Parents, schools and clubs want a first robot that a child of eight or more can build at home and then program. We need a six-legged walking robot kit, run by a BBC micro:bit card. With the robot closed, the card's lamps must be visible and its two buttons and USB port usable; the card must also pull out by hand for other projects. The robot walks on tables, faces the way it goes and notices a wall or hand ahead. Head and arms are posed by hand and stay put.

We sell online, so the kit travels by parcel in its own carton. Most returns in this trade come from breakage and wrong builds, so a wrong build must not destroy anything.

The maker is a toy and hobby firm with moulding, tool-making, printing, welding and packing in house. It buys circuit boards, motors, sheet-metal and turned parts, springs, textiles, cables and cartons.

| Need | Target or limit |
|---|---|
| Volume | 50,000 a year |
| Size, arms folded | 160 x 160 x 200 mm high |
| Mass with cells | 400 g |
| Supply | 6 V, replaceable household cells |
| Running time | 45 min, walking and turning |
| Turning | half a turn in 2 s, either way, without limit |
| Walking | 0.5 m in a minute on a table |
| Obstacle | walks over a 5 mm cable |
| Card | 51.6 x 42 x 1.6 mm; edge contacts at 1.27 mm pitch; USB on the opposite edge |
| Home tools | one small cross-head screwdriver |
| Falls | 0.75 m on to a wooden floor |
| Safety | toy standards EN 71 and EN 62115; cells reached only with a tool |
| Factory cost | 15 euros without the card |

**Design reasoning**

**What the robot has to carry and do**

I take 330 g with cells as the design mass, or 3.24 N. In a tripod gait three feet carry it, about 1.1 N each. A slip can put it all on one leg. Half a turn in 2 s is 90 deg/s.

**Six legs on a 15 euro budget**

1. **Two motors, not one per joint.** Two joints a leg need twelve small servos. At about 1.50 euros each they cost 18 euros, more than the whole kit. One brushed motor drives all the legs and a second turns the body.

2. **The body turns on the legs.** The alternative is to drive the left and right legs separately and turn by stepping. A foot steps at best about 17 mm, twice a crank turn, at 57 mm from the centre. That is 34 degrees a turn, or 44 deg/s at 1.3 turns/s, so half a turn takes about 4 s. A driven waist meets 2 s and always points the stride where the face points.

3. **Everything electric sits above the waist.** Cells, card and motors turn together, so no wire crosses the waist and turning has no end. A slip ring would add cost and wear.

**Lifting and swinging with one crank**

4. **A stem that circles without tilting.** Two cranks in step, with 4 mm throw, carry an acetal yoke. Its stem runs down through the waist and moves a carrier up, down, fore and aft. The carrier must not turn with the body, so its vanes slide in a lift disc, and an Oldham cross keeps that disc from turning.

5. **Opposed levers make two tripods.** The carrier drives three lower links 13.3 mm inboard of their hips and three 16 mm outboard. One set lifts as the other stands. The feet part by 22.5 sin 16.7° + 28 sin 14.0° = 13.3 mm. Half the throw would leave 6.8 mm, and play may take 3 mm of that.

6. **Parallelogram legs.** Upper and lower links, 17.5 mm apart, keep each foot upright. Their 2.6 mm bars lie in open jaws that snap or are shut by the leg's shell, so these joints need no loose pins or screws.

**Getting the torque from toy motors**

7. **Walking, 89:1.** The body rises twice a crank turn. The peak is 3.24 N x 4 mm x 28/16 = 23 N mm, or 27 at 400 g. At 0.7 N mm from the motor and 85% a stage, four stages give 0.7 x 88.9 x 0.52 = 32 N mm, and about 70 at the current limit. Speed is 6,900/88.9 = 78 rpm. With friction I estimate peaks of 36 N mm, above the continuous figure but well inside the limit.

8. **Turning, 366:1.** Five stages give 0.7 x 366 x 0.444 = 114 N mm and 113 deg/s. The body stands on a hub of about 11 mm mean radius, not on the 33 mm rim. When the inboard-levered legs stand, their levers raise the load there to 3.24 x (1 + 22.5/13.3) = 8.7 N, so friction is 8.7 x 0.25 x 11 = 24 N mm. When the other three stand, the body lifts against the waist ring instead, with 0.75 x 3.24 = 2.4 N plus the weight of the base. Stem and carrier add drag; I estimate 30 to 80 N mm in all.

9. **Plain bearings.** Acetal gears run on 2 mm steel rods, or turn with them in plastic bosses. Ball bearings would spend money on loads of a few newtons. Both trains share the motor pinion, crown gear and orange pinion. Colours tell the builder most of the other gears apart.

**Cells, card and a head that stays up**

10. **Four AAA cells in the head.** Four in series give 6 V. AA cells run longer but add about 46 g some 31 mm above the neck pivot. Tilted back 25 degrees, that adds about 5 N mm to an estimated 12.5. The neck's sprung shoes hold an estimated 32 N mm new, but only 16 once the ABS relaxes.

11. **One locked door.** The left ear is the cell door, held by a tongue and a captive M2 screw in a brass insert. The holder slides in a closed tube.

12. **The card stands behind a smoked polycarbonate visor.** Its lamps show through, a notch admits the USB plug and two side levers reach its buttons. The visor opens 100 degrees to free the card.

13. **Wiring that forgives.** The battery plug is a 2.5 mm type and the motor plugs are 2.0 mm, so 6 V cannot go into a motor output. Swapped motor leads only swap functions. Each motor is limited to 0.45 A, and a diode keeps USB power off the motors. The four motor leads rise through the neck; the battery lead has a loop so that the holder can be drawn out.

**Making it**

- At 50,000 a year, injection moulding suits all 46 designs of plastic piece that we make. It asks for walls near 1.5 mm, about a degree of draft and a parting that frees every snap.
- ABS for shells, frames and legs: tough, and springy enough for jaws and catches.
- Acetal for gears, yoke and drive studs, which slide under load.
- Polycarbonate for the visor, the exposed clear piece.
- All six legs share one hip post, core, shell and stud; only the links come in two lengths.
- The carrier board is etched FR4 with soldered sockets, switch and infrared pairs.
- Bought: motors, rods, cells and holder, card and its socket, washer, 21 tapping screws of one size, four with wide heads, and the door screw with its insert and retainer.

**Putting it together**

1. In the factory, press the pinions on the motors and set the door insert hot.
2. Build each leg. Stand it in the spider and click its stud into the carrier.
3. Add cage, lift disc, cross and gear ring; fit nine screws.
4. Build the walking gearbox. Fit the output pinion, blue gear and both long rods to the turntable and lay the waist ring over it. Then add the other turning gears with their motor, the gearbox and the lid.
5. Close the torso shells round the badge, with the leads up the neck.
6. Set the torso on the base, snap the waist ring home, and screw washer and bottom disc to the stem.
7. Lay the board in the left head shell, set it on the neck, plug in motors and cells, and close the right shell.
8. Add levers, card, visor, door and arms.

For service, the cells need one screw, the card none. The motors are reached by opening the head, taking the torso off the base and opening its shells.

**Check against the brief**

| Target | Verdict |
|---|---|
| 50,000 a year | Moulded and stock parts; cavities for 300,000 of each shared leg piece to be worked out |
| Size | Met: 176 of 200 mm high, under 140 of 160 mm across with arms folded |
| Mass | Met on the estimate, 330 of 400 g; to be weighed |
| 6 V household cells | Met: four AAA |
| 45 min | To be tested: the motors use 0.5 A x 0.75 h = 0.38 Ah, the 3.3 V rail up to 0.19 Ah more, and AAA cells lose capacity at this current; total to be set against their discharge curve |
| Half turn in 2 s | 1.6 s by calculation; drag to be tested |
| 0.5 m a minute | To be tested; about 14 mm/s expected |
| 5 mm cable | Feet part 13.3 mm, about 10 with play; the belly clears 8.7 mm at its lowest. Crossing to be tested |
| Card | Met: edge socket with 51.8 mm slot, USB notch, button levers; visor tint to be matched to the lamps |
| One screwdriver | Met for the screws; leg snaps need an estimated 40 to 50 N and some gears push on to rods, to be tested with children |
| 0.75 m fall | To be tested; arm and neck joints can slip, but 2.4 J on one leg must be worked out |
| Toy standards | Cell door needs a tool; the rest to be tested |
| 15 euros | Not costed; two motors, shared parts, plain bearings and few screws serve it |
| Wall or hand ahead | Two infrared pairs look forward; range to be tested |
| Poses stay put | Neck 16 N mm aged against 12.5, estimated; arm grip to be worked out |
| Wrong build | Plugs forgive; a reversed cell still makes contact, so the holder must block it |
| Parcel | Carton not in the model yet; to be drawn and drop-tested |

Still open: neither gear train has a slip clutch, so forcing the waist by hand loads the teeth. They must be worked out for a child's twist, or a clutch added.

Trade-offs I accept: a foot can only swing and lift, so the feet scrub at each step. The neck loses about half its grip with age. The claws have no rated load.

design.py (build123d, millimetres) builds the pieces and their assembly, and ends with product, the parts list, where each made piece names the folder of its shop programs. Its other words: bodies: what moves as one, the first standing still; joins: how the copies of a body hold; joints: a tree, each at 0 in the pose drawn; stops: copies that meet at the end of a range; loops: pins that close a linkage; couples: gears, screws, belts and cables; followers: pushed along until they touch; cables: drawn only; order: each copy with the way it comes from, and how far; show: about six seconds of the product at work; yearly: how many are made in a year; spec: the ratings, loads, sizes and flows of such a product; drives: what moves each axis; tools: tool points with their payload; balances: it walks, flies, swims or balances. Part 1 of 3:

FILE: design.py
"""Six-legged programmable robot kit: two motors, a body that turns without end, a micro:bit behind the visor."""

import functools
import math

from build123d import *


# Moulding. The robot faces -y; its left hand is +x.
DRAFT = 1.0
PIN_DRAFT = 0.6
WALL = 1.5
CORNER, ROOT = WALL / 2, 0.4  # inside radii: between two walls, and at the root of a rib or boss
CLOSE = 0.15  # running fits of the legs, the cranks and the last gears, on the diameter
PRESS = 0.08  # the keyed orange gear, on the diameter
GRIP = 0.2  # friction joints: a split pin or sprung jaw is drawn this much into its mate, on the diameter
SCREW_D, SCREW_L, SCREW_HEAD, WIDE_HEAD, WIDE_L = 2.2, 6.5, 4.2, 6.5, 5
PILOT, SCREW_HOLE = 1.7, 2.4
ROD_D, ROD_PRESS, KNURL_D, KNURL_L = 2.0, 0.02, 2.18, 3
SEAM_PIN, SEAM_PRESS, BOSS_D = 2.0, 0.04, 4.6

# Legs. Tripod A stands, tripod B is lifted. Each link pair is a parallelogram on a hip post.
THROW = 4.0  # of the walking cranks
AZIMUTHS = {"A": (-90, 30, 150), "B": (-30, 90, 210)}
HIP_R = {"A": 28.5, "B": 21.0}
LINK_L = {"A": 22.5, "B": 28.0}
LEVER = {"A": -13.3, "B": 16.0}  # from hip to drive stud: inboard on A, outboard on B, so they work in turn
PITCH = {k: math.degrees(math.atan(THROW / arm)) for k, arm in LEVER.items()}
HIP_Z, LINK_GAP = 34.5, 17.5
BAR_D, JAW_R, JAW_W, JAW_MOUTH = 2.6, 2.8, 9.15, 2.2
KNEE_MOUTH = 2.3  # the core's lower jaw has one stiff arm, so it opens wider than the hip's
LINK_IN, LINK_OUT, LINK_H, LINK_WEB, FORK_T = 4.7, 6.3, 2.3, 1.4, 1.8  # half widths, half height, upper and lower web
HIP_PIN, HIP_FOOT, HIP_NECK, HIP_PIN_L = 2.6, 3.4, 3.4, (4.0, 3.6)
STUD_D, STUD_HEAD, STUD_GAP, STUD_CONE = 3.0, 5.0, 1.05, 0.7  # the spool that runs in a fork
STUD_SEAT, STUD_PIN, STUD_L, STUD_BARB = 2.6, 4.4, 10.2, 0.55  # its split shank, from the neck
STUD_ROOM = 0.25  # between its barb and the carrier's ledge, so that it always clicks in
LEG_LEAN = 15
FOOT_AT, FOOT_R, FOOT_W, FOOT_CROWN = (7.4, -23.3), 4.7, 10.2, 0.8
# Leg shell: s along the leg, h outward from the lower knee pin, and half widths along s
SHELL_CROWN = [(24.3, -5), (23.9, 2), (22.6, 7.7), (19.3, 12.5), (13.2, 14.9), (3.2, 14.8), (-6.5, 13.7), (-12.6, 12.3), (-19.9, 9.6), (-24.5, 6.6), (-27.5, 2), (-28.2, -5)]
SHELL_FLANK = [(20.4, -5), (20.1, 2), (18.6, 7.4), (15.4, 10.9), (10, 12.4), (1.5, 12.4), (-6.5, 11.3), (-11.8, 10), (-17.5, 7.4), (-21, 4.4), (-23, 0.5), (-23.6, -5)]
SHELL_PLAN = [(28, 10.1), (12, 10.0), (-9, 8.7), (-30, 5.9)]
SHELL_EDGE, SHELL_PART, SHELL_WALL, SHELL_ROUND = -4.2, -0.3, 1.5, 1.6
SHELL_WINDOWS, WINDOW_W, WINDOW_H = (16.6, 2.2), 5.4, 4.4
HOOK, HOOK_H = 0.55, 10.8
SHELL_GROOVE = (-10.9, -12.3)

# Base
RING_R, RING_Z = 34.7, (63.0, 69.0)
BAND_R, RIM_R, DECK_Z, DECK_T = 32.8, 33.3, 59.0, 1.4
RIM_Z, LUGS, LUG_W = (63.65, 64.35), (45, 135, 225, 315), 8  # the waist ring's lugs catch under the rim
TABLE_R, TABLE_Z = 32.7, (64.5, 66.0)
SPIGOT_R, SPIGOT_Z, THRUST_R = 9.6, 50, 11.4  # the waist bearing
CONE_R, CONE_Z = (24.0, 30.0), 43.5
POST_R, POST_OFF, POST_D = 27.0, 26, 4.6
POSTS = [a + s * POST_OFF for s in (1, -1) for a in AZIMUTHS["B"]]
SPIDER_Z = (28.7, 30.3)
CARRIER_TOP, CARRIER_T, CARRIER_RIM, CARRIER_R, HUB_TOP = -12.1, 2.0, 4.4, 14.0, 7.6  # from the studs' necks
STEM_D, STEM_FLATS, STEM_W, COLLAR_D, WASHER_T = (6.4, 6.0), 4.1, 7.2, 9.0, 1.6
VANE_R, VANE_T, SLEEVE_Z, SLEEVE_W = 11.8, 1.7, 35.5, 8  # the carrier's three vanes and their sleeves
LIFT_R, LIFT_FLAT, LIFT_Z = 17.5, 14.3, (CONE_Z + WALL, 46.6)
CROSS_W, CROSS_L, CROSS_Z, CROSS_PIN, CROSS_PIN_X = 7.5, 14, (LIFT_Z[1], 48.4), 2.6, 14.5
DISC_R, DISC_H, DISC_RIM = 15.5, 3.5, 0.9

MODULE, MID_MODULE, BIG_MODULE = 0.5, 0.6, 0.8
MOTOR_TEETH, CROWN_TEETH, MID_TEETH, SMALL_TEETH = 10, 36, 14, 10
GREY_TEETH, GREEN_TEETH, BLUE_TEETH, PINK_TEETH, ORANGE_TEETH = 32, 36, 32, 40, 36
CRANK_TEETH, RING_TEETH = 24, 54
PINION_SHIFT, MID_SHIFT = 0.35, 0.2
PINK_SHIFT, CRANK_SHIFT = 0.4, -0.1  # these two wheels are shifted to suit the orange gear's centres
WHEEL_T, ORANGE_T, HUB_D, GREY_HUB = 1.8, 2.2, 4.4, 1.7
PINION_T, JOURNAL_D, JOURNAL_L, KEY_W, KEY_L = 3.5, 5.6, 4.3, 4.0, 2.6  # orange pinion; its key drives the wheel beside it
CROWN_PINION_L, CROWN_AXIS, CROWN_DISC, CROWN_L, CROWN_R = 4.3, 3.6, 6.95, 8.3, (8.7, 9.9)  # from the pinion's end
CROWN_TIP, CROWN_BACK, END_FLOAT = 2.2, 8.05, 0.1  # its tips from the motor's axis, its back from the pinion's end
LONG_ROD, SHORT_ROD, ROD_PLAY = 28, 22, 0.1

# 130 motors, lying side by side in the backpack with their shafts forward
MOTOR_D, MOTOR_FLATS, MOTOR_L, MOTOR_BOSS, MOTOR_SHAFT_L, MOTOR_TAB = 20.1, 15.1, 25, 6.1, 9, 6.6
MOTOR_Y, MOTOR_Z, CROWN_Y = 16.2, 82.3, 0.5
TURN_X, WALK_X = 14.5, -15.5
MOTOR_PINION_Y, MOTOR_PINION_L = 11.8, 4.0
SADDLE_Y = (MOTOR_Y - 1.5, MOTOR_Y - 0.1)

# Turning train, lower faces of its gears
TURN_PINION_Z, GREY_Z, GREY_PINION_L, GREEN_Z, GREEN_PINION_L, BLUE_HUB_L, BLUE_T = 60.7, 75.7, 5.2, 71.7, 4.6, 3.5, 3.2
LID_Z, LID_PILLARS = (89.95, 91.35), [(6.1, -19.2), (22.4, 11.3), (6.2, 11.3)]

# Walking train, on three cross rods that frame and cover both bear. Two cranks in step carry the yoke, so that its stem circles without tilting.
CRANK_ANGLE = 6.5 * 360 / (CRANK_TEETH + SMALL_TEETH)  # thirteen teeth from crank to crank keep both in step
CRANK_X, CRANK_PIN, YOKE_T, YOKE_EYE = -1.4, 4.4, 2.6, 4.0
FRAME_X, BOSS_X, COVER_X = (-5.5, -6.9), -9.1, (-20.3, -21.7)
CASE_SCREWS, FRAME_TENONS, FRAME_FEET, COVER_TENON = [(-11.2, 90.6), (9.5, 68.6)], (-3.5, 8), (-11.4, 11.4), (2, 6)
FRAME_HOOKS, FRAME_HOOK_W = ((-17, 1), (SADDLE_Y[1], -1)), 3  # the frame's two edges, and the way inward
PINK_PINION_L = 2.6
GATE_AT, PINION_GATE, GATE_WELL = 4.5, 1.9, 0.4  # a well in each gear's face sinks the gate's mark
GATE_ROOM = 0.6  # from the gated face of a crank gear or orange pinion to what moves past it

# Torso. Each row: z, y of the front seam, then (x, y) from the crease round to the back.
TORSO_ROWS = [(66, -30.6, [(15.4, -26.3), (23.8, -18.6), (27.8, -9.2), (28.5, 0), (27.3, 10), (22, 20.2), (12, 27.4), (0, 29.6)]),
              (85, -27.3, [(19, -21.6), (25, -15.5), (28, -8), (28.5, 0), (27.5, 9.5), (23.8, 17.6), (12, 23.6), (0, 24.6)]),
              (101, -22.2, [(22.2, -16.2), (25.7, -12.3), (27.8, -6.8), (28.4, 0), (27.3, 8.5), (23.2, 15), (12, 18), (0, 18.6)])]
TORSO_Z = (69.2, 99.4)
RIM_SLOT = (2.6, 14.8, 70.9)  # in the left shell's front rim: its two ends and its top
PACK, PACK_W = [(14.3, 70, 6), (28.5, 70, 10), (45.8, 74.2, 5), (45.8, 98.2, 5), (14.3, 98.2, 5)], 27.5
PACK_SCREW, PACK_SLOT = (22.2, 94.8), (35, 40.8, 77, 94.8)
TORSO_PINS = [(-26.2, 73.5), (-15.2, 96.6), (43.3, 91.6)]
TORSO_SCREW, TORSO_BOSS_L = (24.2, -4.5), 6.6  # one screw from below holds each shell on the turntable
BADGE = [(-7.9, 87.4, 1.5), (0, 86.95), (7.9, 87.4, 1.5), (10.2, 96.85, 0.5), (0, 97.4), (-10.2, 96.85, 0.5)]  # its level edges lean 3 degrees to the seam
NECK, NECK_R, NECK_W, NECK_PIN, NOD = (9, 106), 5, 7, 3.8, 25  # the pivot
SHOES, SHOE_W, SHOE_T, SHOE_L, SHOE_GRIP = (35, 165), 4.2, 2.6, 7, 0.2  # two sprung shoes in the left head shell rub on the neck

# Head. Sections across x blend from the middle profile (y, z) to the flat side; each starts at the visor's crease.
HEAD_MIDDLE = [(-39.2, 157.2), (-21, 168), (0, 171.8), (22, 166), (36, 152), (38, 133), (32.5, 114.5), (14, 103), (-6, 100), (-26, 100.4), (-38, 105), (-43, 120), (-43, 134), (-41.8, 147)]
HEAD_SIDE = [(-11.5, 157.2), (-4, 157.9), (4.5, 157.2), (13, 154.5), (21.5, 146.5), (24, 134), (19.2, 119.6), (7.9, 111.6), (-5, 109), (-16, 110.2), (-23.5, 114.6), (-27.4, 124), (-28.3, 137), (-24, 150.8)]
HEAD_W = 35.5
HEAD_ROWS = [(0, 0, 0), (12, 0.075, 10), (22, 0.27, 21), (29, 0.52, 33), (33.5, 0.79, 48), (HEAD_W, 1, 73)]  # x, blend, slope
CREST_AT, CREST_R, CREST_ARC, CREST_Y = (-1, 137), 39, 15.5, -9
USB_W, USB_Z, USB_ARCH = 13, 165.2, (7, 168)  # the well for the USB plug: half width, lower edge, and the arch in its back wall
FACE_W, FACE_Z, SEAM_Z = 31.7, 106.6, 122
EAR, EAR_R, EAR_X, CAP_R, CAP_X = (6, 137), 16.5, (33.3, 40.2), 11.7, 45
CAP_ANGLE = 45
CAP_CATCH, CAP_CATCH_W, CAP_ROOM = 0.3, 5, 0.25  # two catches on the cap's skirt, and the skirt's room in the ring between them
EAR_SCREW_R, EAR_SCREW_ANGLE, EAR_FOOT, TONGUE_W, TONGUE = 13.3, 45, 0.7, 7, 1.0
SCOOP = [(-16.5, 146, 9), (-16.5, 116.6, 8.5), (9, 121, 4), (14, 137, 4), (3, 152, 4)]
FIN, FIN_SCREW = [(14, 151.6), (32.8, 159.8, 1.8), (38, 151.8, 1.8), (20.5, 137.8)], (22.4, 147.6)
DOOR_SCREW_D, DOOR_SCREW_L, DOOR_T, RETAINER_T, INSERT_D, INSERT_L = 2, 6, 1.4, 0.5, 3, 4  # the door's captive M2 screw and its insert
HEAD_SCREWS, HEAD_PINS = [(32.6, 137), (26, 116.3)], [(-30, 104.2), (6, 171.2)]
VISOR_AT, VISOR_OPEN = (-41.6, 121.6), 100
TAIL_W, TAIL_L, TAIL_STOP = 3.7, 7.5, (5.2, 4.3)  # the visor's tail and the bar that stops it
VISOR_PIN, VISOR_JAW_L, VISOR_GRIP, VISOR_POST = 1.8, 8, 0.24, 5.3
VISOR_JAW_X, VISOR_JAW_TOP = (6.3, 7.6, 10.6), (1.7, 2.2)  # inner face, outer face at tip and root; top at tip and root, over the pin
VISOR_JAW_FLANK = [(VISOR_JAW_X[1], -2), (VISOR_JAW_X[1] + 0.3, 2.4), (VISOR_JAW_X[2], VISOR_JAW_L)]  # flank and top lean 3 to 4 degrees, where the mould's halves shut
SIDE_TAB, CHIN_TAB = (29.6, 32.7, SEAM_Z - 3.4, SEAM_Z - 0.6), (-5, 5, FACE_Z - 1.4, FACE_Z + 1.4)
EYE_X, EYE_Z, EYE_Y, EYE_POCKET = (9.6, 19.5), 115, -26.3, (5.6, 24, 4.0)
DIODE_LEAD = 1.3
LEVER_Y, LEVER_Z, LEVER_H, LEVER_GAP, LEVER_DIP = (-27.6, -17.6), 138.8, 5.4, 0.4, 0.8
BOARD_Z, BOARD_T, BOARD_W, BOARD_Y = 110.4, 1.6, 29, (-30, 7)
BOARD_TOP = BOARD_Z + BOARD_T
CARD_W, CARD_H, CARD_T, CARD_Y, CARD_Z, CARD_BUTTON = 51.6, 42, 1.6, -17, 116.5, (19.7, 4.5)  # BBC micro:bit, in its 1.27 mm edge socket
BUTTON_Z, BUTTON_TRAVEL, SOCKET_W, SOCKET_T, SOCKET_H = 21.5, 0.3, 57, 8, 11
SWITCH_AT, SWITCH_TRAVEL, SWITCH_MID = (-26.6, -7), 2, 2.2
PLUG_X, PLUG_Y, PLUG_H = {"battery": -10.9, "walk": -25.6, "turn": -18.6}, 0.75, 4.8  # all on the right, where the head is closed last
JST_PH, JST_EH, EH_PITCH = (5.9, PLUG_H), (7.5, 4.2), 2.5  # width and height of the motors' sockets and of the battery's: neither takes the other's plug
HOLDER_W, HOLDER_X, CELL_PITCH = 24, (-15.7, 37.3), 11.2  # four IEC LR03 cells
LEAD_Z = EAR[1] - 6  # the holder's lead, and its slot in the cell tube

# Arms: u runs out along the upper arm, w across it, n out of its top face.
SHOULDER, PEG_D, PEG_PIN, PEG_X, JOINT_END = (37.5, -4.5, 92), 7, 4.6, 34, 3
TRUNNION_D, TRUNNION_L, TRUNNION_HUB, LIP_N = 3.0, 8.6, (3.8, 6.55), -1.5
PAD = [(11, 5.2, 1), (6, 10.9, 2), (-7.8, 10.6, 9.2)]
PAD_N, UPPER_ARM, ELBOW_R, ELBOW_PIN, ELBOW_N = (-3.8, 7.2, 8.8), 21, 4, 5.4, (-5, 3.2, 6.2)
FOREARM, WRIST_PIN, WRIST_N, CLAW_AT, CLAW_T = 17, 4.0, 0.8, 11.4, 9.6
ELBOW_BEND, WRIST_CATCH = 100, 11.6
SPREAD, ARM_CLEAR = (0, 112), {1: (-64, -65), -1: (64, 65)}  # the swing and elbow at which the claw passes the legs
ARM_POSE = {1: (0, 37, -90, -26), -1: (64, 6, 65, -8)}  # left and right: swing, spread, elbow, wrist


# Features


def polar(r, angle):
    return r * math.cos(math.radians(angle)), r * math.sin(math.radians(angle))


def rect(x0, x1, y0, y1, r=0):
    return [(x0, y0, r), (x1, y0, r), (x1, y1, r), (x0, y1, r)]


def both(half):
    """Corners on the +y side, from +x to -x, closed by their mirror image."""
    return half + [(c[0], -c[1], *c[2:]) for c in half[::-1] if c[1]]


def outline(corners, inset=0.0, z=0.0):
    """A closed wire through corners (x, y) or (x, y, radius), moved in by inset."""
    points = [Vector(c[0], c[1], z) for c in corners]
    hand = math.copysign(1, sum(a.cross(b).Z for a, b in zip(points, points[1:] + points[:1])))
    arcs = []
    for k, (p, c) in enumerate(zip(points, corners)):
        a, b = (p - points[k - 1]).normalized(), (points[(k + 1) % len(points)] - p).normalized()
        turn = math.atan2(a.cross(b).Z, a.dot(b))
        p = p + Vector(-a.Y - b.Y, a.X + b.X) * (hand * inset / (1 + a.dot(b)))
        r = max(c[2] - inset * hand * math.copysign(1, turn), 0.1) if len(c) > 2 and c[2] else 0
        run = r * math.tan(abs(turn) / 2)
        arcs.append((p - a * run, p + (b - a).normalized() * r * (1 / math.cos(turn / 2) - 1), p + b * run) if r else (p, p))
    edges = []
    for arc, after in zip(arcs, arcs[1:] + arcs[:1]):
        edges += [Edge.make_three_point_arc(*arc)] if len(arc) == 3 else []
        edges.append(Edge.make_line(arc[-1], after[0]))
    return Wire(edges)


def lean(height, draft):
    return abs(height) * math.tan(math.radians(draft))


class Prism(BasePartObject):
    """An outline on a plane, drawn from height z0 to z1 and narrowing by its draft."""

    def __init__(self, corners, z0, z1, on=Plane.XY, draft=DRAFT, inset=0.0, mode=Mode.ADD):
        first = outline(corners, inset, z0)
        solid = Solid.make_loft([first, outline(corners, inset + lean(z1 - z0, draft), z1)], True) if draft else Solid.extrude(Face(first), (0, 0, z1 - z0))
        super().__init__(solid.moved(on.location), mode=mode)


class Slab(BasePartObject):
    """An outline drawn both ways from a parting at height mid, with draft on both sides."""

    def __init__(self, corners, z0, z1, on=Plane.XY, draft=DRAFT, mid=0.0, inset=0.0, mode=Mode.ADD):
        solid = Solid.make_loft([outline(corners, inset + lean(z - mid, draft), z) for z in (z0, mid, z1)], True)
        super().__init__(solid.moved(on.location), mode=mode)


class Turned(BasePartObject):
    """A profile of corners (radius, height) revolved about the plane's normal through at."""

    def __init__(self, profile, at=(0, 0), on=Plane.XY, mode=Mode.ADD):
        solid = Solid.revolve(Face(outline(profile).moved(Plane.XZ.location)), 360, Axis.Z)
        super().__init__(solid.moved(on.location * Pos(*at)), mode=mode)


class Round(Turned):
    """A pin, boss or bore of diameter d at z0 that narrows by its draft toward z1, where tip chamfers it; mouth flares it at z0."""

    def __init__(self, at, d, z0, z1, on=Plane.XY, draft=PIN_DRAFT, tip=0.0, mouth=0.0, mode=Mode.ADD):
        way, end = math.copysign(1, z1 - z0), d / 2 - lean(z1 - z0, draft)
        start = [(d / 2 + mouth, z0), (d / 2, z0 + way * mouth)] if mouth else [(d / 2, z0)]
        finish = [(end, z1 - way * tip), (end - tip, z1)] if tip else [(end, z1)]
        super().__init__([(0, z0), *start, *finish, (0, z1)], at, on, mode)


class Barrel(Turned):
    """A round of diameter d at a parting, with draft toward both ends."""

    def __init__(self, at, d, z0, z1, on=Plane.XY, draft=PIN_DRAFT, mid=0.0, mode=Mode.ADD):
        super().__init__([(0, z0), *((d / 2 - lean(z - mid, draft), z) for z in (z0, mid, z1)), (0, z1)], at, on, mode)


class Teeth(BasePartObject):
    """A spur gear of 20 degrees with a tooth on +x; thin comes off each tooth, tip and root are in modules from the shifted pitch circle."""

    def __init__(self, module, count, shift, z0, z1, thin=0.06, tip=None, root=None, round_root=False, mode=Mode.ADD):
        tip, root = (tip, root) if tip else (0.85, 1.25) if shift > 0 else (1.0, 1.15)
        pitch, angle = module * count / 2, math.radians(20)
        base, top, low = pitch * math.cos(angle), pitch + module * (shift + tip), pitch + module * (shift - root)
        involute = lambda a: math.tan(a) - a
        half = lambda r: math.degrees((module * (math.pi / 2 + 2 * shift * math.tan(angle)) - thin) / (2 * pitch) + involute(angle) - involute(math.acos(min(base / r, 1))))
        foot = base if base > low + 0.05 else low
        radii, edges = (foot, (foot + top) / 2, top), []
        for k in range(count):
            at = lambda r, side, k=k: (*polar(r, 360 * k / count + side * half(r)), z0)
            edges += [Edge.make_three_point_arc(*(at(r, side) for r in radii)) for side in (-1, 1)]
            edges.append(Edge.make_line(at(top, -1), at(top, 1)))
            if round_root:
                edges.append(Edge.make_three_point_arc(at(foot, 1), at(low, 0, k + 0.5), at(foot, -1, k + 1)))
            else:
                edges += [Edge.make_line(at(low, side), at(foot, side)) for side in (-1, 1) if foot > low]
                edges.append(Edge.make_line(at(low, 1), at(low, -1, k + 1)))
        super().__init__(Solid.extrude(Face(Wire.combine(edges)[0]), (0, 0, z1 - z0)), mode=mode)


def curve_inset(points, by):
    """The points of an open curve, moved to its left."""
    out = []
    for k, p in enumerate(points):
        way = sum(((Vector(*b) - Vector(*a)).normalized() for a, b in zip(points[max(k - 1, 0):k + 1], points[max(k - 1, 0) + 1:k + 2])), Vector()).normalized()
        out.append((p[0] - way.Y * by, p[1] + way.X * by))
    return out


def floors(part, height, axis=Axis.Z):
    """The flat faces that lie across the axis at that height, the largest first."""
    return part.faces().filter_by(axis).filter_by_position(axis, height - 0.01, height + 0.01).sort_by(SortBy.AREA, reverse=True)


def roots(part, height, axis=Axis.Z):
    """The edges at which ribs and bosses stand on the floor at that height."""
    return [edge for floor in floors(part, height, axis) for wire in floor.inner_wires() for edge in wire.edges()]


CUT, KEEP = Mode.SUBTRACT, Mode.INTERSECT


# Legs


def snap_jaw(z, toward, mouth=JAW_MOUTH):
    """Cuts the C-jaw that takes a link's bar at height z; it opens toward that angle, with a lead-in."""
    on = Plane((0, 0, z), x_dir=(polar(1, toward)[0], 0, polar(1, toward)[1]), z_dir=(0, -1, 0))
    Barrel((0, 0), BAR_D + CLOSE, -JAW_W, JAW_W, on, -PIN_DRAFT, mode=CUT)
    Slab(both([(4.6, 3.2), (2.2, 3.2), (2.2, mouth / 2 + 0.4), (1.3, mouth / 2), (0, mouth / 2)]), -JAW_W, JAW_W, on, -PIN_DRAFT, mode=CUT)


def make_hip_post():
    top = LINK_GAP + HIP_NECK
    with BuildPart() as post:
        Slab([(-1.7, -HIP_FOOT), (2.4, -HIP_FOOT, 1), (2.4, top, 1), (-1.7, top)], -1.7, 1.7, Plane.XZ)
        for z in (0, LINK_GAP):
            Barrel((0, z), 2 * JAW_R, -JAW_W / 2, JAW_W / 2, Plane.XZ)
        Round((0, 0), HIP_PIN, 0.5 - HIP_FOOT, -HIP_FOOT - HIP_PIN_L[0], draft=0, tip=0.3)
        Round((0, 0), HIP_PIN, top - 0.5, top + HIP_PIN_L[1], draft=0, tip=0.7)
        for z in (0, LINK_GAP):
            snap_jaw(z, 180)
    return post.part


def link_frame(length, tail=0.0):
    """Two cheeks and the two bars that snap into hip post and leg core; the link lies along +x."""
    for side in (1, -1):
        y0, y1 = sorted((side * LINK_IN, side * LINK_OUT))
        Slab(rect(tail, length, y0, y1), -LINK_H, LINK_H)
        for x in (0, length):
            Round((x, 0), 2 * LINK_H + 1.0, y0 - 0.05, y1 + 0.05, Plane.XZ, draft=0)
    for x in (0, length):
        Barrel((x, 0), BAR_D, -LINK_IN - 0.5, LINK_IN + 0.5, Plane.XZ, -PIN_DRAFT)  # waisted like the jaw, so that it bears at both ends


def upper_link(tripod):
    length = LINK_L[tripod]
    with BuildPart() as link:
        link_frame(length)
        Prism(rect(6.4, length - 4.2, -LINK_IN - 0.5, LINK_IN + 0.5), LINK_H - LINK_WEB, LINK_H)
    return link.part


def lower_link(tripod):
    length, lever, slot, wide, half = LINK_L[tripod], LEVER[tripod], (STUD_D + CLOSE) / 2, LINK_IN + 0.5, FORK_T / 2
    mouth, closed = lever - THROW - 1.5, lever + THROW + STUD_D / 2 + 0.4
    with BuildPart() as link:
        link_frame(length, tail=min(lever - 1.5, 0))
        Slab(rect(6.4 if lever < 0 else mouth, length - 4.2, -wide, wide), -half, half)
        if lever < 0:
            Slab(both([(-2.9, wide), (lever - 1.3, wide), (mouth, 3.8, 1)]), -half, half)
            Prism([(-2, -LINK_H), (-4, 0.6 - LINK_H), (mouth, -half - 0.1), (mouth, -LINK_H - 1), (-2, -LINK_H - 1)], -7, 7, Plane.XZ, 0, mode=CUT)  # the tail dips past the spider
        Slab(both([(closed, slot, slot - 0.1), (mouth + 0.5, slot), (mouth - 0.5, slot + 0.6)]), -half - 0.1, half + 0.1, draft=-DRAFT, mode=CUT)  # the fork opens inward, to take the stud
    return link.part


def make_short_upper_link():
    return upper_link("A")


def make_long_upper_link():
    return upper_link("B")


def make_short_lower_link():
    return lower_link("A")


def make_long_lower_link():
    return lower_link("B")


def make_drive_stud():
    neck, head, pin, barb, tip = STUD_D / 2, STUD_HEAD / 2, STUD_PIN / 2, STUD_PIN / 2 + STUD_BARB, -STUD_L - 1.8
    with BuildPart() as stud:  # the link's fork rocks between its cones; its split shank snaps under the carrier's ledge
        Turned([(0, 2.7), (head - 0.4, 2.7), (head, STUD_GAP + STUD_CONE), (neck, STUD_GAP), (neck, -STUD_GAP), (head + 0.5, -STUD_GAP - 1.5 * STUD_CONE), (head + 0.5, -STUD_SEAT), (pin, -STUD_SEAT),
                (pin, -STUD_L), (barb, -STUD_L), (barb, -STUD_L - 0.4), (pin - 0.25, tip), (0, tip)])
        Slab([(1.1, tip - 0.5), (0.7, -STUD_SEAT - 2, 0.6), (-0.7, -STUD_SEAT - 2, 0.6), (-1.1, tip - 0.5)], -3, 3, Plane.XZ, -PIN_DRAFT, mode=CUT)
        for side in (1, -1):
            Prism(rect(-3, 3, side * 1.3, side * 3), 1.5 - STUD_L, tip, draft=0, mode=CUT)
    return stud.part


LEG_PLANE = Plane((0, 0, 0), x_dir=(0, 1, 0), z_dir=(polar(1, LEG_LEAN)[0], 0, polar(1, LEG_LEAN)[1]))


def on_leg(corners):
    """Corners (s, h) of the shell as (x, z) of the core."""
    c, s = polar(1, LEG_LEAN)
    return [(p[1] * c - p[0] * s, p[1] * s + p[0] * c, *p[2:]) for p in corners]


@functools.cache
def leg_body(inset):
    """The leg shell's outer form, smaller by inset: x across, y along the leg, z outward."""
    sections = []
    for x, row in ((-11, SHELL_FLANK), (0, SHELL_CROWN), (11, SHELL_FLANK)):
        points = [(x, s, h) for s, h in curve_inset(row, inset * (1.1 if x else 1))]
        points[0], points[-1] = (*points[0][:2], row[0][1] - inset), (*points[-1][:2], row[-1][1] - inset)
        sections.append(Wire([Edge.make_spline(points, parameters=list(range(len(points)))), Edge.make_line(points[-1], points[0])]))

    def plan(h, slim):
        right, left = ([(side * (w - inset - slim), s, h) for s, w in SHELL_PLAN] for side in (1, -1))
        return Wire([Edge.make_spline(right), Edge.make_line(right[-1], left[-1]), Edge.make_spline(left[::-1]), Edge.make_line(left[0], right[0])])

    levels = [plan(-8, lean(8, DRAFT if inset < 1 else -2)), plan(SHELL_PART, 0), plan(17, lean(17, 2))]
    body = (Solid.make_loft(sections) & Solid.make_loft(levels[::2] if inset >= 1 else levels, True)).solid()
    return body if inset >= 1 else body.fillet(SHELL_ROUND - inset, body.edges().sort_by(SortBy.LENGTH)[-2:])


def leg_notch():
    """The opening at the shell's top, where the upper link comes in."""
    return Prism([(15, -9), (30, -9), (30, 2.6), (15, 2.6)], -7.6, 7.6, Plane.YZ, 0, mode=Mode.PRIVATE)


def make_leg_shell():
    (top, bottom), half = SHELL_GROOVE, WINDOW_W / 2
    groove = Prism([(top, -9), (top + 0.5, 18), (bottom - 1.6, 18), (bottom, -9)], -12, 12, Plane.YZ, 0) - leg_body(0.55)
    band = Prism(rect(0.1 - half, half - 0.1, SHELL_WINDOWS[1], SHELL_WINDOWS[0] + 4), 18, 10.5) - leg_body(0.25)
    bar = LINK_GAP * polar(1, LEG_LEAN)[0]
    with BuildPart() as shell:
        add(leg_body(0))
        add([groove, band], mode=CUT)
        add(leg_body(SHELL_WALL), mode=CUT)
        Prism([(20.6, SHELL_EDGE, 3.4), (-21, SHELL_EDGE, 9), (-26.2, SHELL_PART), (-40, SHELL_PART), (-40, -12), (40, -12), (40, SHELL_PART), (20.9, SHELL_PART)], -12, 12, Plane.YZ, 0, mode=CUT)
        add(leg_notch(), mode=CUT)
        Prism([(-5.5, -35), (5.5, -35), (5.5, -21), (0, -24.8, 7), (-5.5, -21)], 12, -9, mode=CUT)  # the foot shows here
        with BuildPart():
            for side in (1, -1):
                Prism(rect(side * 3.1, side * 4.4, bar + BAR_D / 2 + 0.12, 25), 16, 2.7, draft=0.55)  # shut the core's upper jaw
                Prism(rect(side * 1.15, side * 2.3, -8, -4), 15, 8, draft=0.55)  # straddle the core
            for s, way in zip(SHELL_WINDOWS, (-1, 1)):
                edge = s + way * WINDOW_H / 2
                Prism(rect(-half + 0.1, half - 0.1, edge - way * HOOK, edge + way * 1.1), 15, HOOK_H - 1.2, draft=0.55)
            add(leg_body(0.8), mode=KEEP)
        for s in SHELL_WINDOWS:
            Prism(rect(-half, half, s - WINDOW_H / 2, s + WINDOW_H / 2), 16, HOOK_H, mode=CUT)
    return shell.part


def make_leg_core():
    (fx, fz), seat = FOOT_AT, HOOK_H - 1.2
    upper, lower = SHELL_WINDOWS[0] - WINDOW_H / 2 + HOOK, SHELL_WINDOWS[1] + WINDOW_H / 2 - HOOK
    spine = on_leg([(17.6, 5), (17.4, 7.6, 0.5), (upper - 1, 7.6), (upper - 1.2, seat), (lower + 1.2, seat), (lower + 1, 6), (-1, 6), (-1.4, 9.6, 0.5), (-12, 9, 10), (-20.5, 5.5), (-19, -1.6), (-3, -2.2, 1), (0, -2), (0, 2), (4.8, 2.6, 1), (14, 2.6)])
    foot = [(fx + 4.4, fz + 7, 1.8), (fx - 6.6, fz + 5, 1.8), (fx - 3.3, fz - FOOT_R, FOOT_R - 0.5), (fx + 3.9, fz - FOOT_R, FOOT_R - 0.5)]
    with BuildPart() as core:
        add(Solid.make_loft([outline(foot, FOOT_CROWN * abs(side), side * FOOT_W / 2) for side in (-1, 0, 1)]).moved(Plane.XZ.location))
        Slab(spine, -1.1, 1.1, Plane.XZ)
        Slab(on_leg([(-2.5, 2), (0, 2.1), (4.8, 2.7), (14.5, 2.7), (14.5, 5.7), (-2.5, 5.7)]), -2.3, 2.3, Plane.XZ)  # stiffens the spine between the jaws
        for z in (0, LINK_GAP):
            Barrel((0, z), 2 * JAW_R, -JAW_W / 2, JAW_W / 2, Plane.XZ)
        snap_jaw(0, 90 + LEG_LEAN, KNEE_MOUTH)
        snap_jaw(LINK_GAP, 90 + LEG_LEAN, BAR_D + 0.1)
        Slab(on_leg(rect(LINK_GAP * polar(1, LEG_LEAN)[0] + 1.3, 22, 0, 7.5)), -JAW_W, JAW_W, Plane.XZ, -PIN_DRAFT, mode=CUT)
        for side in (1, -1):
            Prism(foot, side * 6, side * 1.1, Plane.XZ, inset=1.7, mode=CUT)
        for edge, way, root in ((upper, 1, 7), (lower, -1, 5.5)):  # hooks that catch in the shell's windows
            hook = [(0.05, root), (0.05, HOOK_H + 0.05), (0.05 - HOOK + 0.1, HOOK_H + 0.05), (0.15 - HOOK, HOOK_H + 0.4), (0.4, HOOK_H + 1.5), (1.15, HOOK_H + 1.5), (1.25, root)]
            Slab(on_leg([(edge + way * s, h) for s, h in hook]), -2.4, 2.4, Plane.XZ)
    return core.part


# Base


STEM_TAPER = math.degrees(math.atan((STEM_D[0] - STEM_D[1]) / 2 / (HUB_TOP - CARRIER_TOP + CARRIER_T)))
DISC_Z = HIP_Z + THROW + CARRIER_TOP - CARRIER_T - WASHER_T - END_FLOAT


def hips():
    return [(k, a) for k in "AB" for a in AZIMUTHS[k]]


def make_spider():
    (z0, z1), seat = SPIDER_Z, HIP_Z - HIP_FOOT - 0.1
    knots = sorted([(a % 360, HIP_R[k]) for k, a in hips()] + [(a % 360, POST_R) for a in POSTS])
    with BuildPart() as spider:
        Prism([polar(r + 2.4, a) for a, r in knots], z0, z1)
        Prism([polar(r - 2.4, a) for a, r in knots], z1, z0, mode=CUT)
        for k, a in hips():
            Barrel(polar(HIP_R[k], a), 5.6, seat - HIP_PIN_L[0], seat, mid=z0)  # deep enough to stand a leg upright while the base is open
            Round(polar(HIP_R[k], a), HIP_PIN + CLOSE, seat, seat - HIP_PIN_L[0], draft=0, mouth=0.3, mode=CUT)
        for a in POSTS:
            Round(polar(POST_R, a), POST_D + 2.4, z0, z1 + 2.8)
            Round(polar(POST_R, a), POST_D + 0.2, z1 + 2.8, z1, mouth=0.2, mode=CUT)
            Round(polar(POST_R, a), SCREW_HOLE, z1, z0, mode=CUT)
    return spider.part


def cone(inset, over=0.0):
    """The cage's cone, smaller by inset."""
    slope = (CONE_R[1] - CONE_R[0]) / (DECK_Z - CONE_Z)
    r0 = CONE_R[0] - inset * (math.hypot(1, slope) - slope)
    return Turned([(0, CONE_Z + inset), (r0, CONE_Z + inset), (r0 + slope * (DECK_Z + over - CONE_Z - inset), DECK_Z + over), (0, DECK_Z + over)], mode=Mode.PRIVATE)


def make_cage():
    with BuildPart() as legs:
        for a in POSTS:
            Round(polar(POST_R, a), POST_D + 0.25, DECK_Z, SPIDER_Z[1], draft=0.55, tip=0.3)
        add(cone(WALL - 0.4, 1), mode=CUT)
    with BuildPart() as heads:
        for a in POSTS:
            Round(polar(POST_R, a), POST_D - 0.3, CONE_Z, DECK_Z, draft=0.55)
        add(cone(0.4, 1), mode=KEEP)
    with BuildPart() as cage:
        add(cone(0))
        add(cone(WALL, 1), mode=CUT)
        for k, a in hips():
            half = {"A": 7.9, "B": 8.7}[k]
            Slab(rect(min(HIP_R[k] - 3.2, CONE_R[0] - 3.5), 40, -half, half, 1), CONE_Z - 1, DECK_Z + 1, Plane.XY.rotated((0, 0, a)), -DRAFT, CONE_Z - 0.5, mode=CUT)
        add([legs.part, heads.part])
        for a in POSTS:
            Round(polar(POST_R, a), PILOT + 0.1, DECK_Z, DECK_Z - 7, mode=CUT)
            Round(polar(POST_R, a), PILOT + 0.1, SPIDER_Z[1], SPIDER_Z[1] + 7, mode=CUT)
        for a in AZIMUTHS["B"]:  # room for the lift disc's sleeves to circle
            room = THROW + 0.3
            Prism(rect(-3, VANE_R + room, -SLEEVE_W / 2 - room, SLEEVE_W / 2 + room, room), CONE_Z, CONE_Z + WALL, Plane.XY.rotated((0, 0, a)), -DRAFT, mode=CUT)
    return cage.part


def make_carrier():
    z1, under, z0 = CARRIER_TOP, CARRIER_TOP - CARRIER_T, CARRIER_TOP - CARRIER_RIM
    star, vane = [], VANE_T / 2 + lean(HUB_TOP - z1, 0.55)
    for k, a in sorted(hips(), key=lambda hip: hip[1] % 360):
        end, half = HIP_R[k] + LEVER[k] + 4.8, 5.0
        star += [(*polar(math.hypot(end, half), a + side * math.degrees(math.atan(half / end))), 3.5) for side in (-1, 1)] + [(*polar(CARRIER_R, a + 30), 4)]
    with BuildPart() as carrier:
        Prism(star, z0, z1)
        Prism(star, z0, under, inset=WALL, mode=CUT)
        fillet(floors(carrier, under)[0].edges(), CORNER)
        Round((0, 0), COLLAR_D + 0.6, z1, HUB_TOP, draft=0.55)  # the yoke's collar bears on its top, the washer under its foot
        for a in AZIMUTHS["B"]:
            on = Plane.XY.rotated((0, 0, a))
            Prism(rect(3.5, VANE_R + 0.2, -vane, vane), z1, HUB_TOP - 0.3, on, 0.55)  # slides up and down in the lift disc
            Prism(rect(6.6, HIP_R["B"] + LEVER["B"] - 4.2, -0.7, 0.7), under, z0, on)
        for k, a in hips():
            Round(polar(HIP_R[k] + LEVER[k], a), STUD_PIN + 4, z1, -STUD_SEAT, draft=3.5)
        fillet(roots(carrier, z1) + roots(carrier, under), ROOT)
        Round((0, 0), STEM_D[0] + CLOSE, HUB_TOP, under, draft=STEM_TAPER, mouth=0.3, mode=CUT)
        for k, a in hips():
            at = polar(HIP_R[k] + LEVER[k], a)
            Barrel(at, STUD_PIN + 0.1, -STUD_L, -STUD_SEAT + 1, draft=-0.52, mid=-STUD_SEAT - 2.5, mode=CUT)
            Round(at, STUD_PIN + 0.1, -STUD_SEAT, -STUD_SEAT - 0.5, draft=0, mouth=0.3, mode=CUT)
            Round(at, STUD_PIN + 2 * STUD_BARB + 0.4, under - CORNER, STUD_ROOM - STUD_L, mode=CUT)
    return carrier.part


def make_oldham_cross():
    (z0, z1), hole, slot = CROSS_Z, COLLAR_D / 2 + 0.3, (CROSS_PIN + CLOSE) / 2
    tip, closed = CROSS_PIN_X + THROW + 0.7, CROSS_PIN_X - THROW - slot - 0.3
    with BuildPart() as cross:  # slides along x on the gear ring's pins, and the lift disc along y on it, so the carrier can't turn
        Prism(rect(-CROSS_W, CROSS_W, -CROSS_L, CROSS_L, 0.8), z0, z1, draft=0)
        Prism(rect(-tip, tip, -3.4, 3.4, 1.2), z0, z1, draft=0)
        Prism(rect(-hole, hole, -hole - THROW, hole + THROW, 3), z0, z1, draft=0, mode=CUT)
        for side in (1, -1):
            fork = rect(side * closed, side * (tip + 3), -slot, slot, slot - 0.1)
            Prism(fork, z0, z1, draft=0, mode=CUT)
            Prism(fork, z1 - 0.5, z1, draft=-45, mode=CUT)
    return cross.part


def make_lift_disc():
    (z0, z1), gap, rail = LIFT_Z, (VANE_T + 0.1) / 2, CROSS_W + CLOSE / 2
    with BuildPart() as disc:  # lies on the cage's floor and circles with the carrier, whose vanes rise and fall in its sleeves
        Round((0, 0), 2 * LIFT_R, z0, z1, draft=DRAFT)
        for a in AZIMUTHS["B"]:
            on = Plane.XY.rotated((0, 0, a))
            Prism(rect(LIFT_FLAT, LIFT_R + 1, -12, 12), z0, z1, on, 0, mode=CUT)
            Prism(both([(VANE_R, SLEEVE_W / 2), (VANE_R - 1.3, SLEEVE_W / 2), (VANE_R - 1.3, gap + 1.4, 0.4), (VANE_R - 4.5, gap + 1.4)]), z0, SLEEVE_Z, on, 0.55)
            Prism(rect(3, VANE_R + 0.3, -gap, gap), z1, SLEEVE_Z, on, -0.55, mode=CUT)
            Prism(rect(3, VANE_R + 0.3, -gap, gap), SLEEVE_Z + 0.8, SLEEVE_Z, on, -30, mode=CUT)
        Round((0, 0), COLLAR_D + 1, z1, z0, mode=CUT)
        for x in (1, -1):
            for y in (1, -1):
                Prism(rect(x * rail, x * (rail + WALL), y * 8, y * 12, 0.4), z1, CROSS_Z[1], draft=0)
    return disc.part


def make_bottom_disc():
    with BuildPart() as disc:  # z = 0 is the washer's seat
        Turned([(0, 0), (5.8, 0), (5.9, WALL - DISC_H), (DISC_R - WALL - 0.1, WALL - DISC_H), (DISC_R - WALL, -DISC_RIM), (DISC_R, -DISC_RIM), (DISC_R - 0.1, -DISC_H, 0.8), (0, -DISC_H)])
        with BuildPart():  # two lugs on the stem's flats take the drag, so that the screw doesn't
            Round((0, 0), 6.25, 0, WASHER_T - 0.3, draft=0, tip=0.2)
            Prism(rect(-(STEM_FLATS + 0.05) / 2, (STEM_FLATS + 0.05) / 2, -4, 4), 0, WASHER_T, draft=0, mode=CUT)
        Round((0, 0), WIDE_HEAD + 0.7, -DISC_H, -WALL, mode=CUT)
        Round((0, 0), SCREW_HOLE, 0, -WALL, mode=CUT)
    return disc.part


def make_gear_ring():
    deck, (under, top), seat, bore = DECK_Z + DECK_T, RIM_Z, TABLE_Z[0], SPIGOT_R + 0.1
    with BuildPart() as ring:  # the turntable runs in its hub and stands on it, clear of the rim
        Turned([(bore - lean(seat - DECK_Z, 0.55), DECK_Z), (BAND_R - 0.1, DECK_Z), (BAND_R, under), (RIM_R, under), (RIM_R, top - 0.4), (RIM_R - 0.3, top), (BAND_R - 1.2, top), (BAND_R - 1.3, deck, 0.4),
                (THRUST_R + 0.1, deck, 0.4), (THRUST_R, seat), (bore + CORNER, seat), (bore, seat - CORNER)])
        track, floor = spacing(BIG_MODULE, RING_TEETH, -SMALL_TEETH), TURN_PINION_Z - GATE_ROOM
        for z, wide, mode in ((DECK_Z, PINION_GATE + 1.4, Mode.ADD), (deck, PINION_GATE + 0.9, CUT)):  # the deck is dished along the orange pinion's way, clear of its gate
            Turned([(track - wide, z), (track - wide + 0.6, z + floor - deck), (track + wide - 0.6, z + floor - deck), (track + wide, z)], mode=mode)
        Prism(rect(BAND_R - 0.05, RING_R, -8, 8), under, top, draft=0, mode=CUT)  # a flat on the rim sinks the gate's mark
        with BuildPart():
            Turned([(20.6, deck), (24.3, deck), (24.25, deck + 3.15), (20.6, deck + 3.15)])
            Teeth(BIG_MODULE, RING_TEETH, PINION_SHIFT, deck + 0.2, deck + 3.2, thin=-0.17, tip=1.2, root=0.85, mode=CUT)
        for k, a in hips():
            z = HIP_Z + LINK_GAP + HIP_NECK + 0.1
            Round(polar(HIP_R[k], a), 5.8, DECK_Z, z)
            Round(polar(HIP_R[k], a), HIP_PIN + CLOSE, z, z + HIP_PIN_L[1], draft=0, mouth=0.9, mode=CUT)  # a funnel finds the hip post's pin
        for side in (1, -1):  # these pins guide the cross, their shoulders keep it down
            Round((side * CROSS_PIN_X, 0), 5.2, DECK_Z, CROSS_Z[1] + CLOSE)
            Round((side * CROSS_PIN_X, 0), CROSS_PIN, CROSS_Z[1] + CLOSE, CROSS_Z[0] + 0.1, draft=0, tip=0.4)
            Round((side * CROSS_PIN_X, 0), 2.6, deck, CROSS_Z[1] + 2.5, mode=CUT)
        for a in POSTS[:3]:
            Round(polar(POST_R, a), SCREW_HOLE, deck, DECK_Z, mode=CUT)
        for a in POSTS[3:]:
            Round(polar(POST_R, a), PILOT, DECK_Z, DECK_Z - 2.5, tip=0.3)
    return ring.part


def lug_window(azimuth):
    """The gap in the waist ring's lip over a lug, through which the mould forms the lug's flat face."""
    with BuildPart() as window:
        Round((0, 0), 2 * (RING_R - 1.15), RIM_Z[0] - 0.05, RING_Z[1] + 1, draft=-0.55)
        Prism(rect(TABLE_R - 3, RING_R, -LUG_W / 2 - 0.1, LUG_W / 2 + 0.1), RIM_Z[0] - 0.05, RING_Z[1] + 1, Plane.XY.rotated((0, 0, azimuth)), -DRAFT, mode=KEEP)
    return window.part


def make_waist_ring():
    (z0, z1), catch = RING_Z, RIM_Z[0] - 0.05
    bore, lip = RING_R - 1, TABLE_Z[1] + CLOSE
    with BuildPart() as ring:  # the lip keeps the turntable down; the ring gives between its four lugs as they snap under the gear ring's rim
        Turned([(RING_R, z0), (RING_R - 0.08, z1), (bore - 0.1, z1), (bore - 0.15, lip + 1.2), (bore - 2.1, lip + 1.2), (bore - 2.1, lip), (bore - 0.03, lip), (bore, z0)])
        for a in LUGS:
            with BuildPart():
                Turned([(bore + 0.1, z0), (bore + 0.1, lip + 0.1), (bore - 0.3, lip + 0.1), (bore - 0.3, catch), (BAND_R + 0.05, catch), (BAND_R + 0.05, catch - 0.2), (RIM_R, z0)])
                Prism(rect(TABLE_R - 3, RING_R, -LUG_W / 2, LUG_W / 2), z0, z1, Plane.XY.rotated((0, 0, a)), -0.55, mode=KEEP)
            add(lug_window(a), mode=CUT)
    return ring.part


# Gearbox


def spacing(module, a, b):
    return module * (a + b) / 2


def crossing(a, ra, b, rb):
    """The point at ra from a and rb from b, left of the line from a to b."""
    d = math.dist(a, b)
    x, y = polar(ra, bearing(a, b) + math.degrees(math.acos((ra * ra + d * d - rb * rb) / (2 * ra * d))))
    return a[0] + x, a[1] + y


def bearing(a, b):
    return math.degrees(math.atan2(b[1] - a[1], b[0] - a[0]))


CROWN_ROD = (TURN_X, CROWN_Y)
OUTPUT_ROD = crossing(CROWN_ROD, spacing(MODULE, MID_TEETH, GREY_TEETH), (0, 0), spacing(BIG_MODULE, RING_TEETH, -SMALL_TEETH))

CRANK_DROP, CRANK_SPAN = polar(spacing(MID_MODULE, ORANGE_TEETH, SMALL_TEETH), CRANK_ANGLE)
CRANK_Z = MOTOR_Z - CRANK_DROP
CRANKS = [(CROWN_Y - CRANK_SPAN, CRANK_Z), (CROWN_Y + CRANK_SPAN, CRANK_Z)]
ORANGE_ROD, PINK_ROD = (CROWN_Y, MOTOR_Z), CRANKS[0]  # the crown runs loose on the orange pinion's rod, the pink gear on the front crank's


def running_bore(length):
    Round((0, 0), ROD_D + ROD_PLAY, 0, length, draft=0, mouth=0.2, mode=CUT)


def pressed_bore(length):
    Round((0, 0), ROD_D - ROD_PRESS, 0, length, draft=0, mouth=0.2, mode=CUT)


def key(z0, z1, grow=0.0, mode=Mode.ADD):
    """The orange pinion's end with two flats."""
    with BuildPart() as end:
        Round((0, 0), JOURNAL_D - 0.2 + grow, z0, z1, draft=0)
        Prism(rect(-4, 4, -(KEY_W + grow) / 2, (KEY_W + grow) / 2), z0, z1, draft=0, mode=KEEP)
    add(end.part, mode=mode)


def make_motor_pinion():
    with BuildPart() as gear:
        Teeth(MODULE, MOTOR_TEETH, PINION_SHIFT, 0, MOTOR_PINION_L, thin=0.03, tip=0.9, root=1.35)
        pressed_bore(MOTOR_PINION_L)
    return gear.part


def make_crown_gear():
    tip = CROWN_AXIS + CROWN_TIP
    tooth = [(-0.54, CROWN_DISC + 0.1), (-0.11, tip), (0.11, tip), (0.54, CROWN_DISC + 0.1)]
    with BuildPart() as gear:
        Teeth(MODULE, MID_TEETH, MID_SHIFT, 0, CROWN_PINION_L)
        Turned([(0, CROWN_PINION_L), (4.3, CROWN_PINION_L), (4.35, CROWN_DISC), (CROWN_R[1] + 0.05, CROWN_DISC), (CROWN_R[1] + 0.05, CROWN_BACK), (HUB_D / 2, CROWN_BACK), (HUB_D / 2, CROWN_L), (0, CROWN_L)])
        with PolarLocations(0, CROWN_TEETH):
            Prism(tooth, *CROWN_R, Plane.YZ, 0)
        running_bore(CROWN_L)
        Round((GATE_AT, 0), 2.2, CROWN_BACK, CROWN_BACK - GATE_WELL, draft=15, mode=CUT)
    return gear.part


def compound_gear(wheel, wheel_shift, pinion, pinion_shift, pinion_l, hub, pinion_module=MODULE):
    top = pinion_l + WHEEL_T
    with BuildPart() as gear:
        Teeth(pinion_module, pinion, pinion_shift, 0, pinion_l)
        Teeth(MODULE, wheel, wheel_shift, pinion_l, top, tip=1.0, root=1.15)
        Round((0, 0), HUB_D, top, top + hub)
        running_bore(top + hub)
        if hub < GREY_HUB:  # the long hub stands free and takes the gate itself
            Round((GATE_AT, 0), 2.2, top, top - GATE_WELL, draft=15, mode=CUT)
    return gear.part


def make_grey_gear():
    return compound_gear(GREY_TEETH, -MID_SHIFT, SMALL_TEETH, PINION_SHIFT, GREY_PINION_L, GREY_HUB)


def make_green_gear():
    return compound_gear(GREEN_TEETH, -PINION_SHIFT, MID_TEETH, MID_SHIFT, GREEN_PINION_L, 0.5)


def make_pink_gear():
    return compound_gear(PINK_TEETH, PINK_SHIFT, SMALL_TEETH, PINION_SHIFT, PINK_PINION_L, 0.3, MID_MODULE)


def make_blue_gear():
    top = BLUE_HUB_L + BLUE_T
    with BuildPart() as gear:
        Round((0, 0), 7.8, BLUE_HUB_L, 0)
        Teeth(MODULE, BLUE_TEETH, -MID_SHIFT, BLUE_HUB_L, top)
        Turned([(2.4, top), (5.9, top), (5.85, top - 1.6), (2.45, top - 1.6)], mode=CUT)
        Round((0, 0), HUB_D, top, top + 0.4)
        pressed_bore(top + 0.4)
        key(0, KEY_L + 0.1, 0.1, CUT)
    return gear.part


def make_orange_gear():
    with BuildPart() as gear:
        Teeth(MID_MODULE, ORANGE_TEETH, -PINION_SHIFT, 0, ORANGE_T)
        key(0, ORANGE_T, -PRESS, CUT)
    return gear.part


def make_orange_pinion():
    end = PINION_T + JOURNAL_L
    with BuildPart() as gear:
        Teeth(BIG_MODULE, SMALL_TEETH, PINION_SHIFT, 0, PINION_T, thin=0.05, tip=0.92, root=1.25, round_root=True)
        Round((0, 0), JOURNAL_D, PINION_T, end, draft=0.52)
        key(end, end + KEY_L)
        Round((0, 0), JOURNAL_D - 0.2, 0, GATE_WELL, draft=15, mode=CUT)
        Round((0, 0), ROD_D - ROD_PRESS, GATE_WELL, end + KEY_L, draft=0, mouth=0.2, mode=CUT)
    return gear.part


def make_crank_gear():
    pin = YOKE_T + 2 * END_FLOAT
    with BuildPart() as gear:  # the face toward the yoke lies on z = 0
        Teeth(BIG_MODULE, CRANK_TEETH, CRANK_SHIFT, -PINION_T, 0, thin=0.1, tip=0.95, root=1.2)
        Turned([(2.5, -PINION_T), (7.2, -PINION_T), (7.15, -WALL), (2.55, -WALL)], mode=CUT)
        Round((0, THROW), CRANK_PIN, -WALL, -PINION_T)
        Round((0, -GATE_AT), 2, -WALL, GATE_WELL - PINION_T)  # a sunk pad takes the gate
        Round((0, THROW), CRANK_PIN, 0, pin, draft=0, tip=0.2)
        Round((0, THROW), PILOT, pin, -2.7, draft=0, mouth=0.2, mode=CUT)
        Round((0, 0), ROD_D - ROD_PRESS, -PINION_T, 0, draft=0, mouth=0.2, mode=CUT)
    return gear.part


def make_yoke():
    (front, z), (rear, _) = ((y, z + THROW) for y, z in CRANKS)
    half, wide, collar, shoulder = YOKE_T / 2, STEM_W / 2, COLLAR_D / 2, HIP_Z + THROW + HUB_TOP + END_FLOAT
    neck, guided = TABLE_Z[1] + 2 * THROW - 1, SPIGOT_Z + 2 * THROW + 3
    with BuildPart() as yoke:
        Slab([(front - YOKE_EYE, z + YOKE_EYE, 3.9), (front - YOKE_EYE, z - 2.8, 3.9), (-wide, neck, 2), (-wide, shoulder + 1), (wide, shoulder + 1), (wide, neck, 2),
              (rear + YOKE_EYE, z - 2.8, 3.9), (rear + YOKE_EYE, z + YOKE_EYE, 3.9)], -half, half, Plane.YZ)
        with BuildPart():  # this rib runs in the turntable's slot, so that the stem doesn't wag
            Slab(rect(-0.9, 0.9, shoulder + 1, neck), -collar, collar, Plane.YZ)
            Prism([(collar, shoulder), (collar, guided), (half, neck - 1), (-half, neck - 1), (-collar, guided), (-collar, shoulder)], -2, 2, Plane.XZ, 0, mode=KEEP)
        Turned([(0, shoulder), (STEM_D[0] / 2, shoulder), (collar, shoulder + 0.03), (collar, shoulder + 1.6), (0, shoulder + 2.2)])
        Round((0, 0), STEM_D[0], shoulder, DISC_Z, draft=STEM_TAPER, tip=0.3)
        for x in (1, -1):
            Prism(rect(x * STEM_FLATS / 2, x * 4, -4, 4), DISC_Z, DISC_Z + WASHER_T - 0.1, draft=0, mode=CUT)
            for y in (1, -1):  # the stem bears at its two ends, and is cored out between them
                Prism(rect(y * 0.8, y * 4, DISC_Z + 8, shoulder - 2.6), x * 1.1, x * 4, Plane.YZ, -DRAFT, mode=CUT)
        Round((0, 0), PILOT + 0.05, DISC_Z, DISC_Z + 6.5, mouth=0.2, mode=CUT)
        Round((CROWN_Y, MOTOR_Z + THROW), 2 * (THROW + PINION_GATE + 1.2), -half, CRANK_X + GATE_ROOM, Plane.YZ, 45, mode=CUT)  # passes clear of the orange pinion's gate
        for y in (front, rear):
            Round((y, z), CRANK_PIN + CLOSE, -half, half, Plane.YZ, 0, mouth=0.2, mode=CUT)
    return yoke.part


def motor_jaws(x):
    """Half of the walking motor's cradle, from the plate at x to the motor's axis."""
    flat = MOTOR_FLATS / 2 + 0.05
    Prism([(SADDLE_Y[0], MOTOR_Z - flat - WALL), (27, MOTOR_Z - flat - WALL), (27, MOTOR_Z - flat), (SADDLE_Y[1], MOTOR_Z - flat), (SADDLE_Y[1], MOTOR_Z + flat),
           (27, MOTOR_Z + flat), (27, MOTOR_Z + flat + 1.3), (SADDLE_Y[0], MOTOR_Z + flat + 1.3)], x, WALK_X, Plane.YZ, 0.55)
    Round((WALK_X, MOTOR_Z), MOTOR_BOSS + 0.1, -SADDLE_Y[0] + 1, -MOTOR_Y, Plane.XZ, 0, mode=CUT)


def make_walking_frame():
    (x0, x1), (lobe_y, lobe_z), back = FRAME_X, CASE_SCREWS[0], CRANK_X - PINION_T
    foot, under, top, ((front, _), (rear, _)) = TABLE_Z[1], TABLE_Z[0] - 0.05, LID_Z[0], FRAME_HOOKS
    with BuildPart() as frame:
        Prism([(front, foot), (rear, foot), (rear, top), (lobe_y + 3.2, top), (lobe_y + 2.6, lobe_z + 2.6, 2), (lobe_y - 2.2, lobe_z + 2.6, 2), (front, top - 9)], x0, x1, Plane.YZ, 0)
        for y, way in FRAME_HOOKS:  # hooks under the turntable: the yoke pushes the frame up at every other step
            hook = [(0, foot + 9), (0, under), (-0.8, under), (-0.8, under - 0.5), (0.4, under - 2), (1.8, under - 2), (1.8, foot + 9)]
            Prism([(y + way * s, z) for s, z in hook], x0, x0 - FRAME_HOOK_W, Plane.YZ, 0)
            Prism(rect(y + way * 1.8, y + way * 2.8, foot - 1, foot + 7.2, 0.45), x0, x1, Plane.YZ, 0, mode=CUT)
        for y in FRAME_FEET:
            Prism(rect(y - 1, y + 1, TABLE_Z[0] + 0.1, foot + 1), x0, x1, Plane.YZ, 0)
        for y in FRAME_TENONS:
            Prism(rect(y - 2, y + 2, top - 1, LID_Z[1]), x0, x1, Plane.YZ, 0)
        motor_jaws(x0)
        for at in CRANKS:  # each crank's hub bears on a boss, which keeps its gate off the plate
            Barrel(at, BOSS_D, BOSS_X, back - END_FLOAT, Plane.YZ, mid=x0)
            Round(at, ROD_D + ROD_PLAY, back - END_FLOAT, BOSS_X, Plane.YZ, 0, mouth=0.2, mode=CUT)
        Barrel(ORANGE_ROD, JOURNAL_D + 2.8, BOSS_X, back - 0.3, Plane.YZ, mid=x0)
        Round(ORANGE_ROD, JOURNAL_D + CLOSE, back - 0.3, BOSS_X, Plane.YZ, 0.52, mouth=0.25, mode=CUT)
        for at in CASE_SCREWS:  # each post's end stands in a seat of the cover, and lines its bearings up
            Round(at, BOSS_D, x1, COVER_X[0], Plane.YZ)
            Round(at, PILOT + 0.15, COVER_X[0], x1, Plane.YZ, mouth=0.2, mode=CUT)
    return frame.part
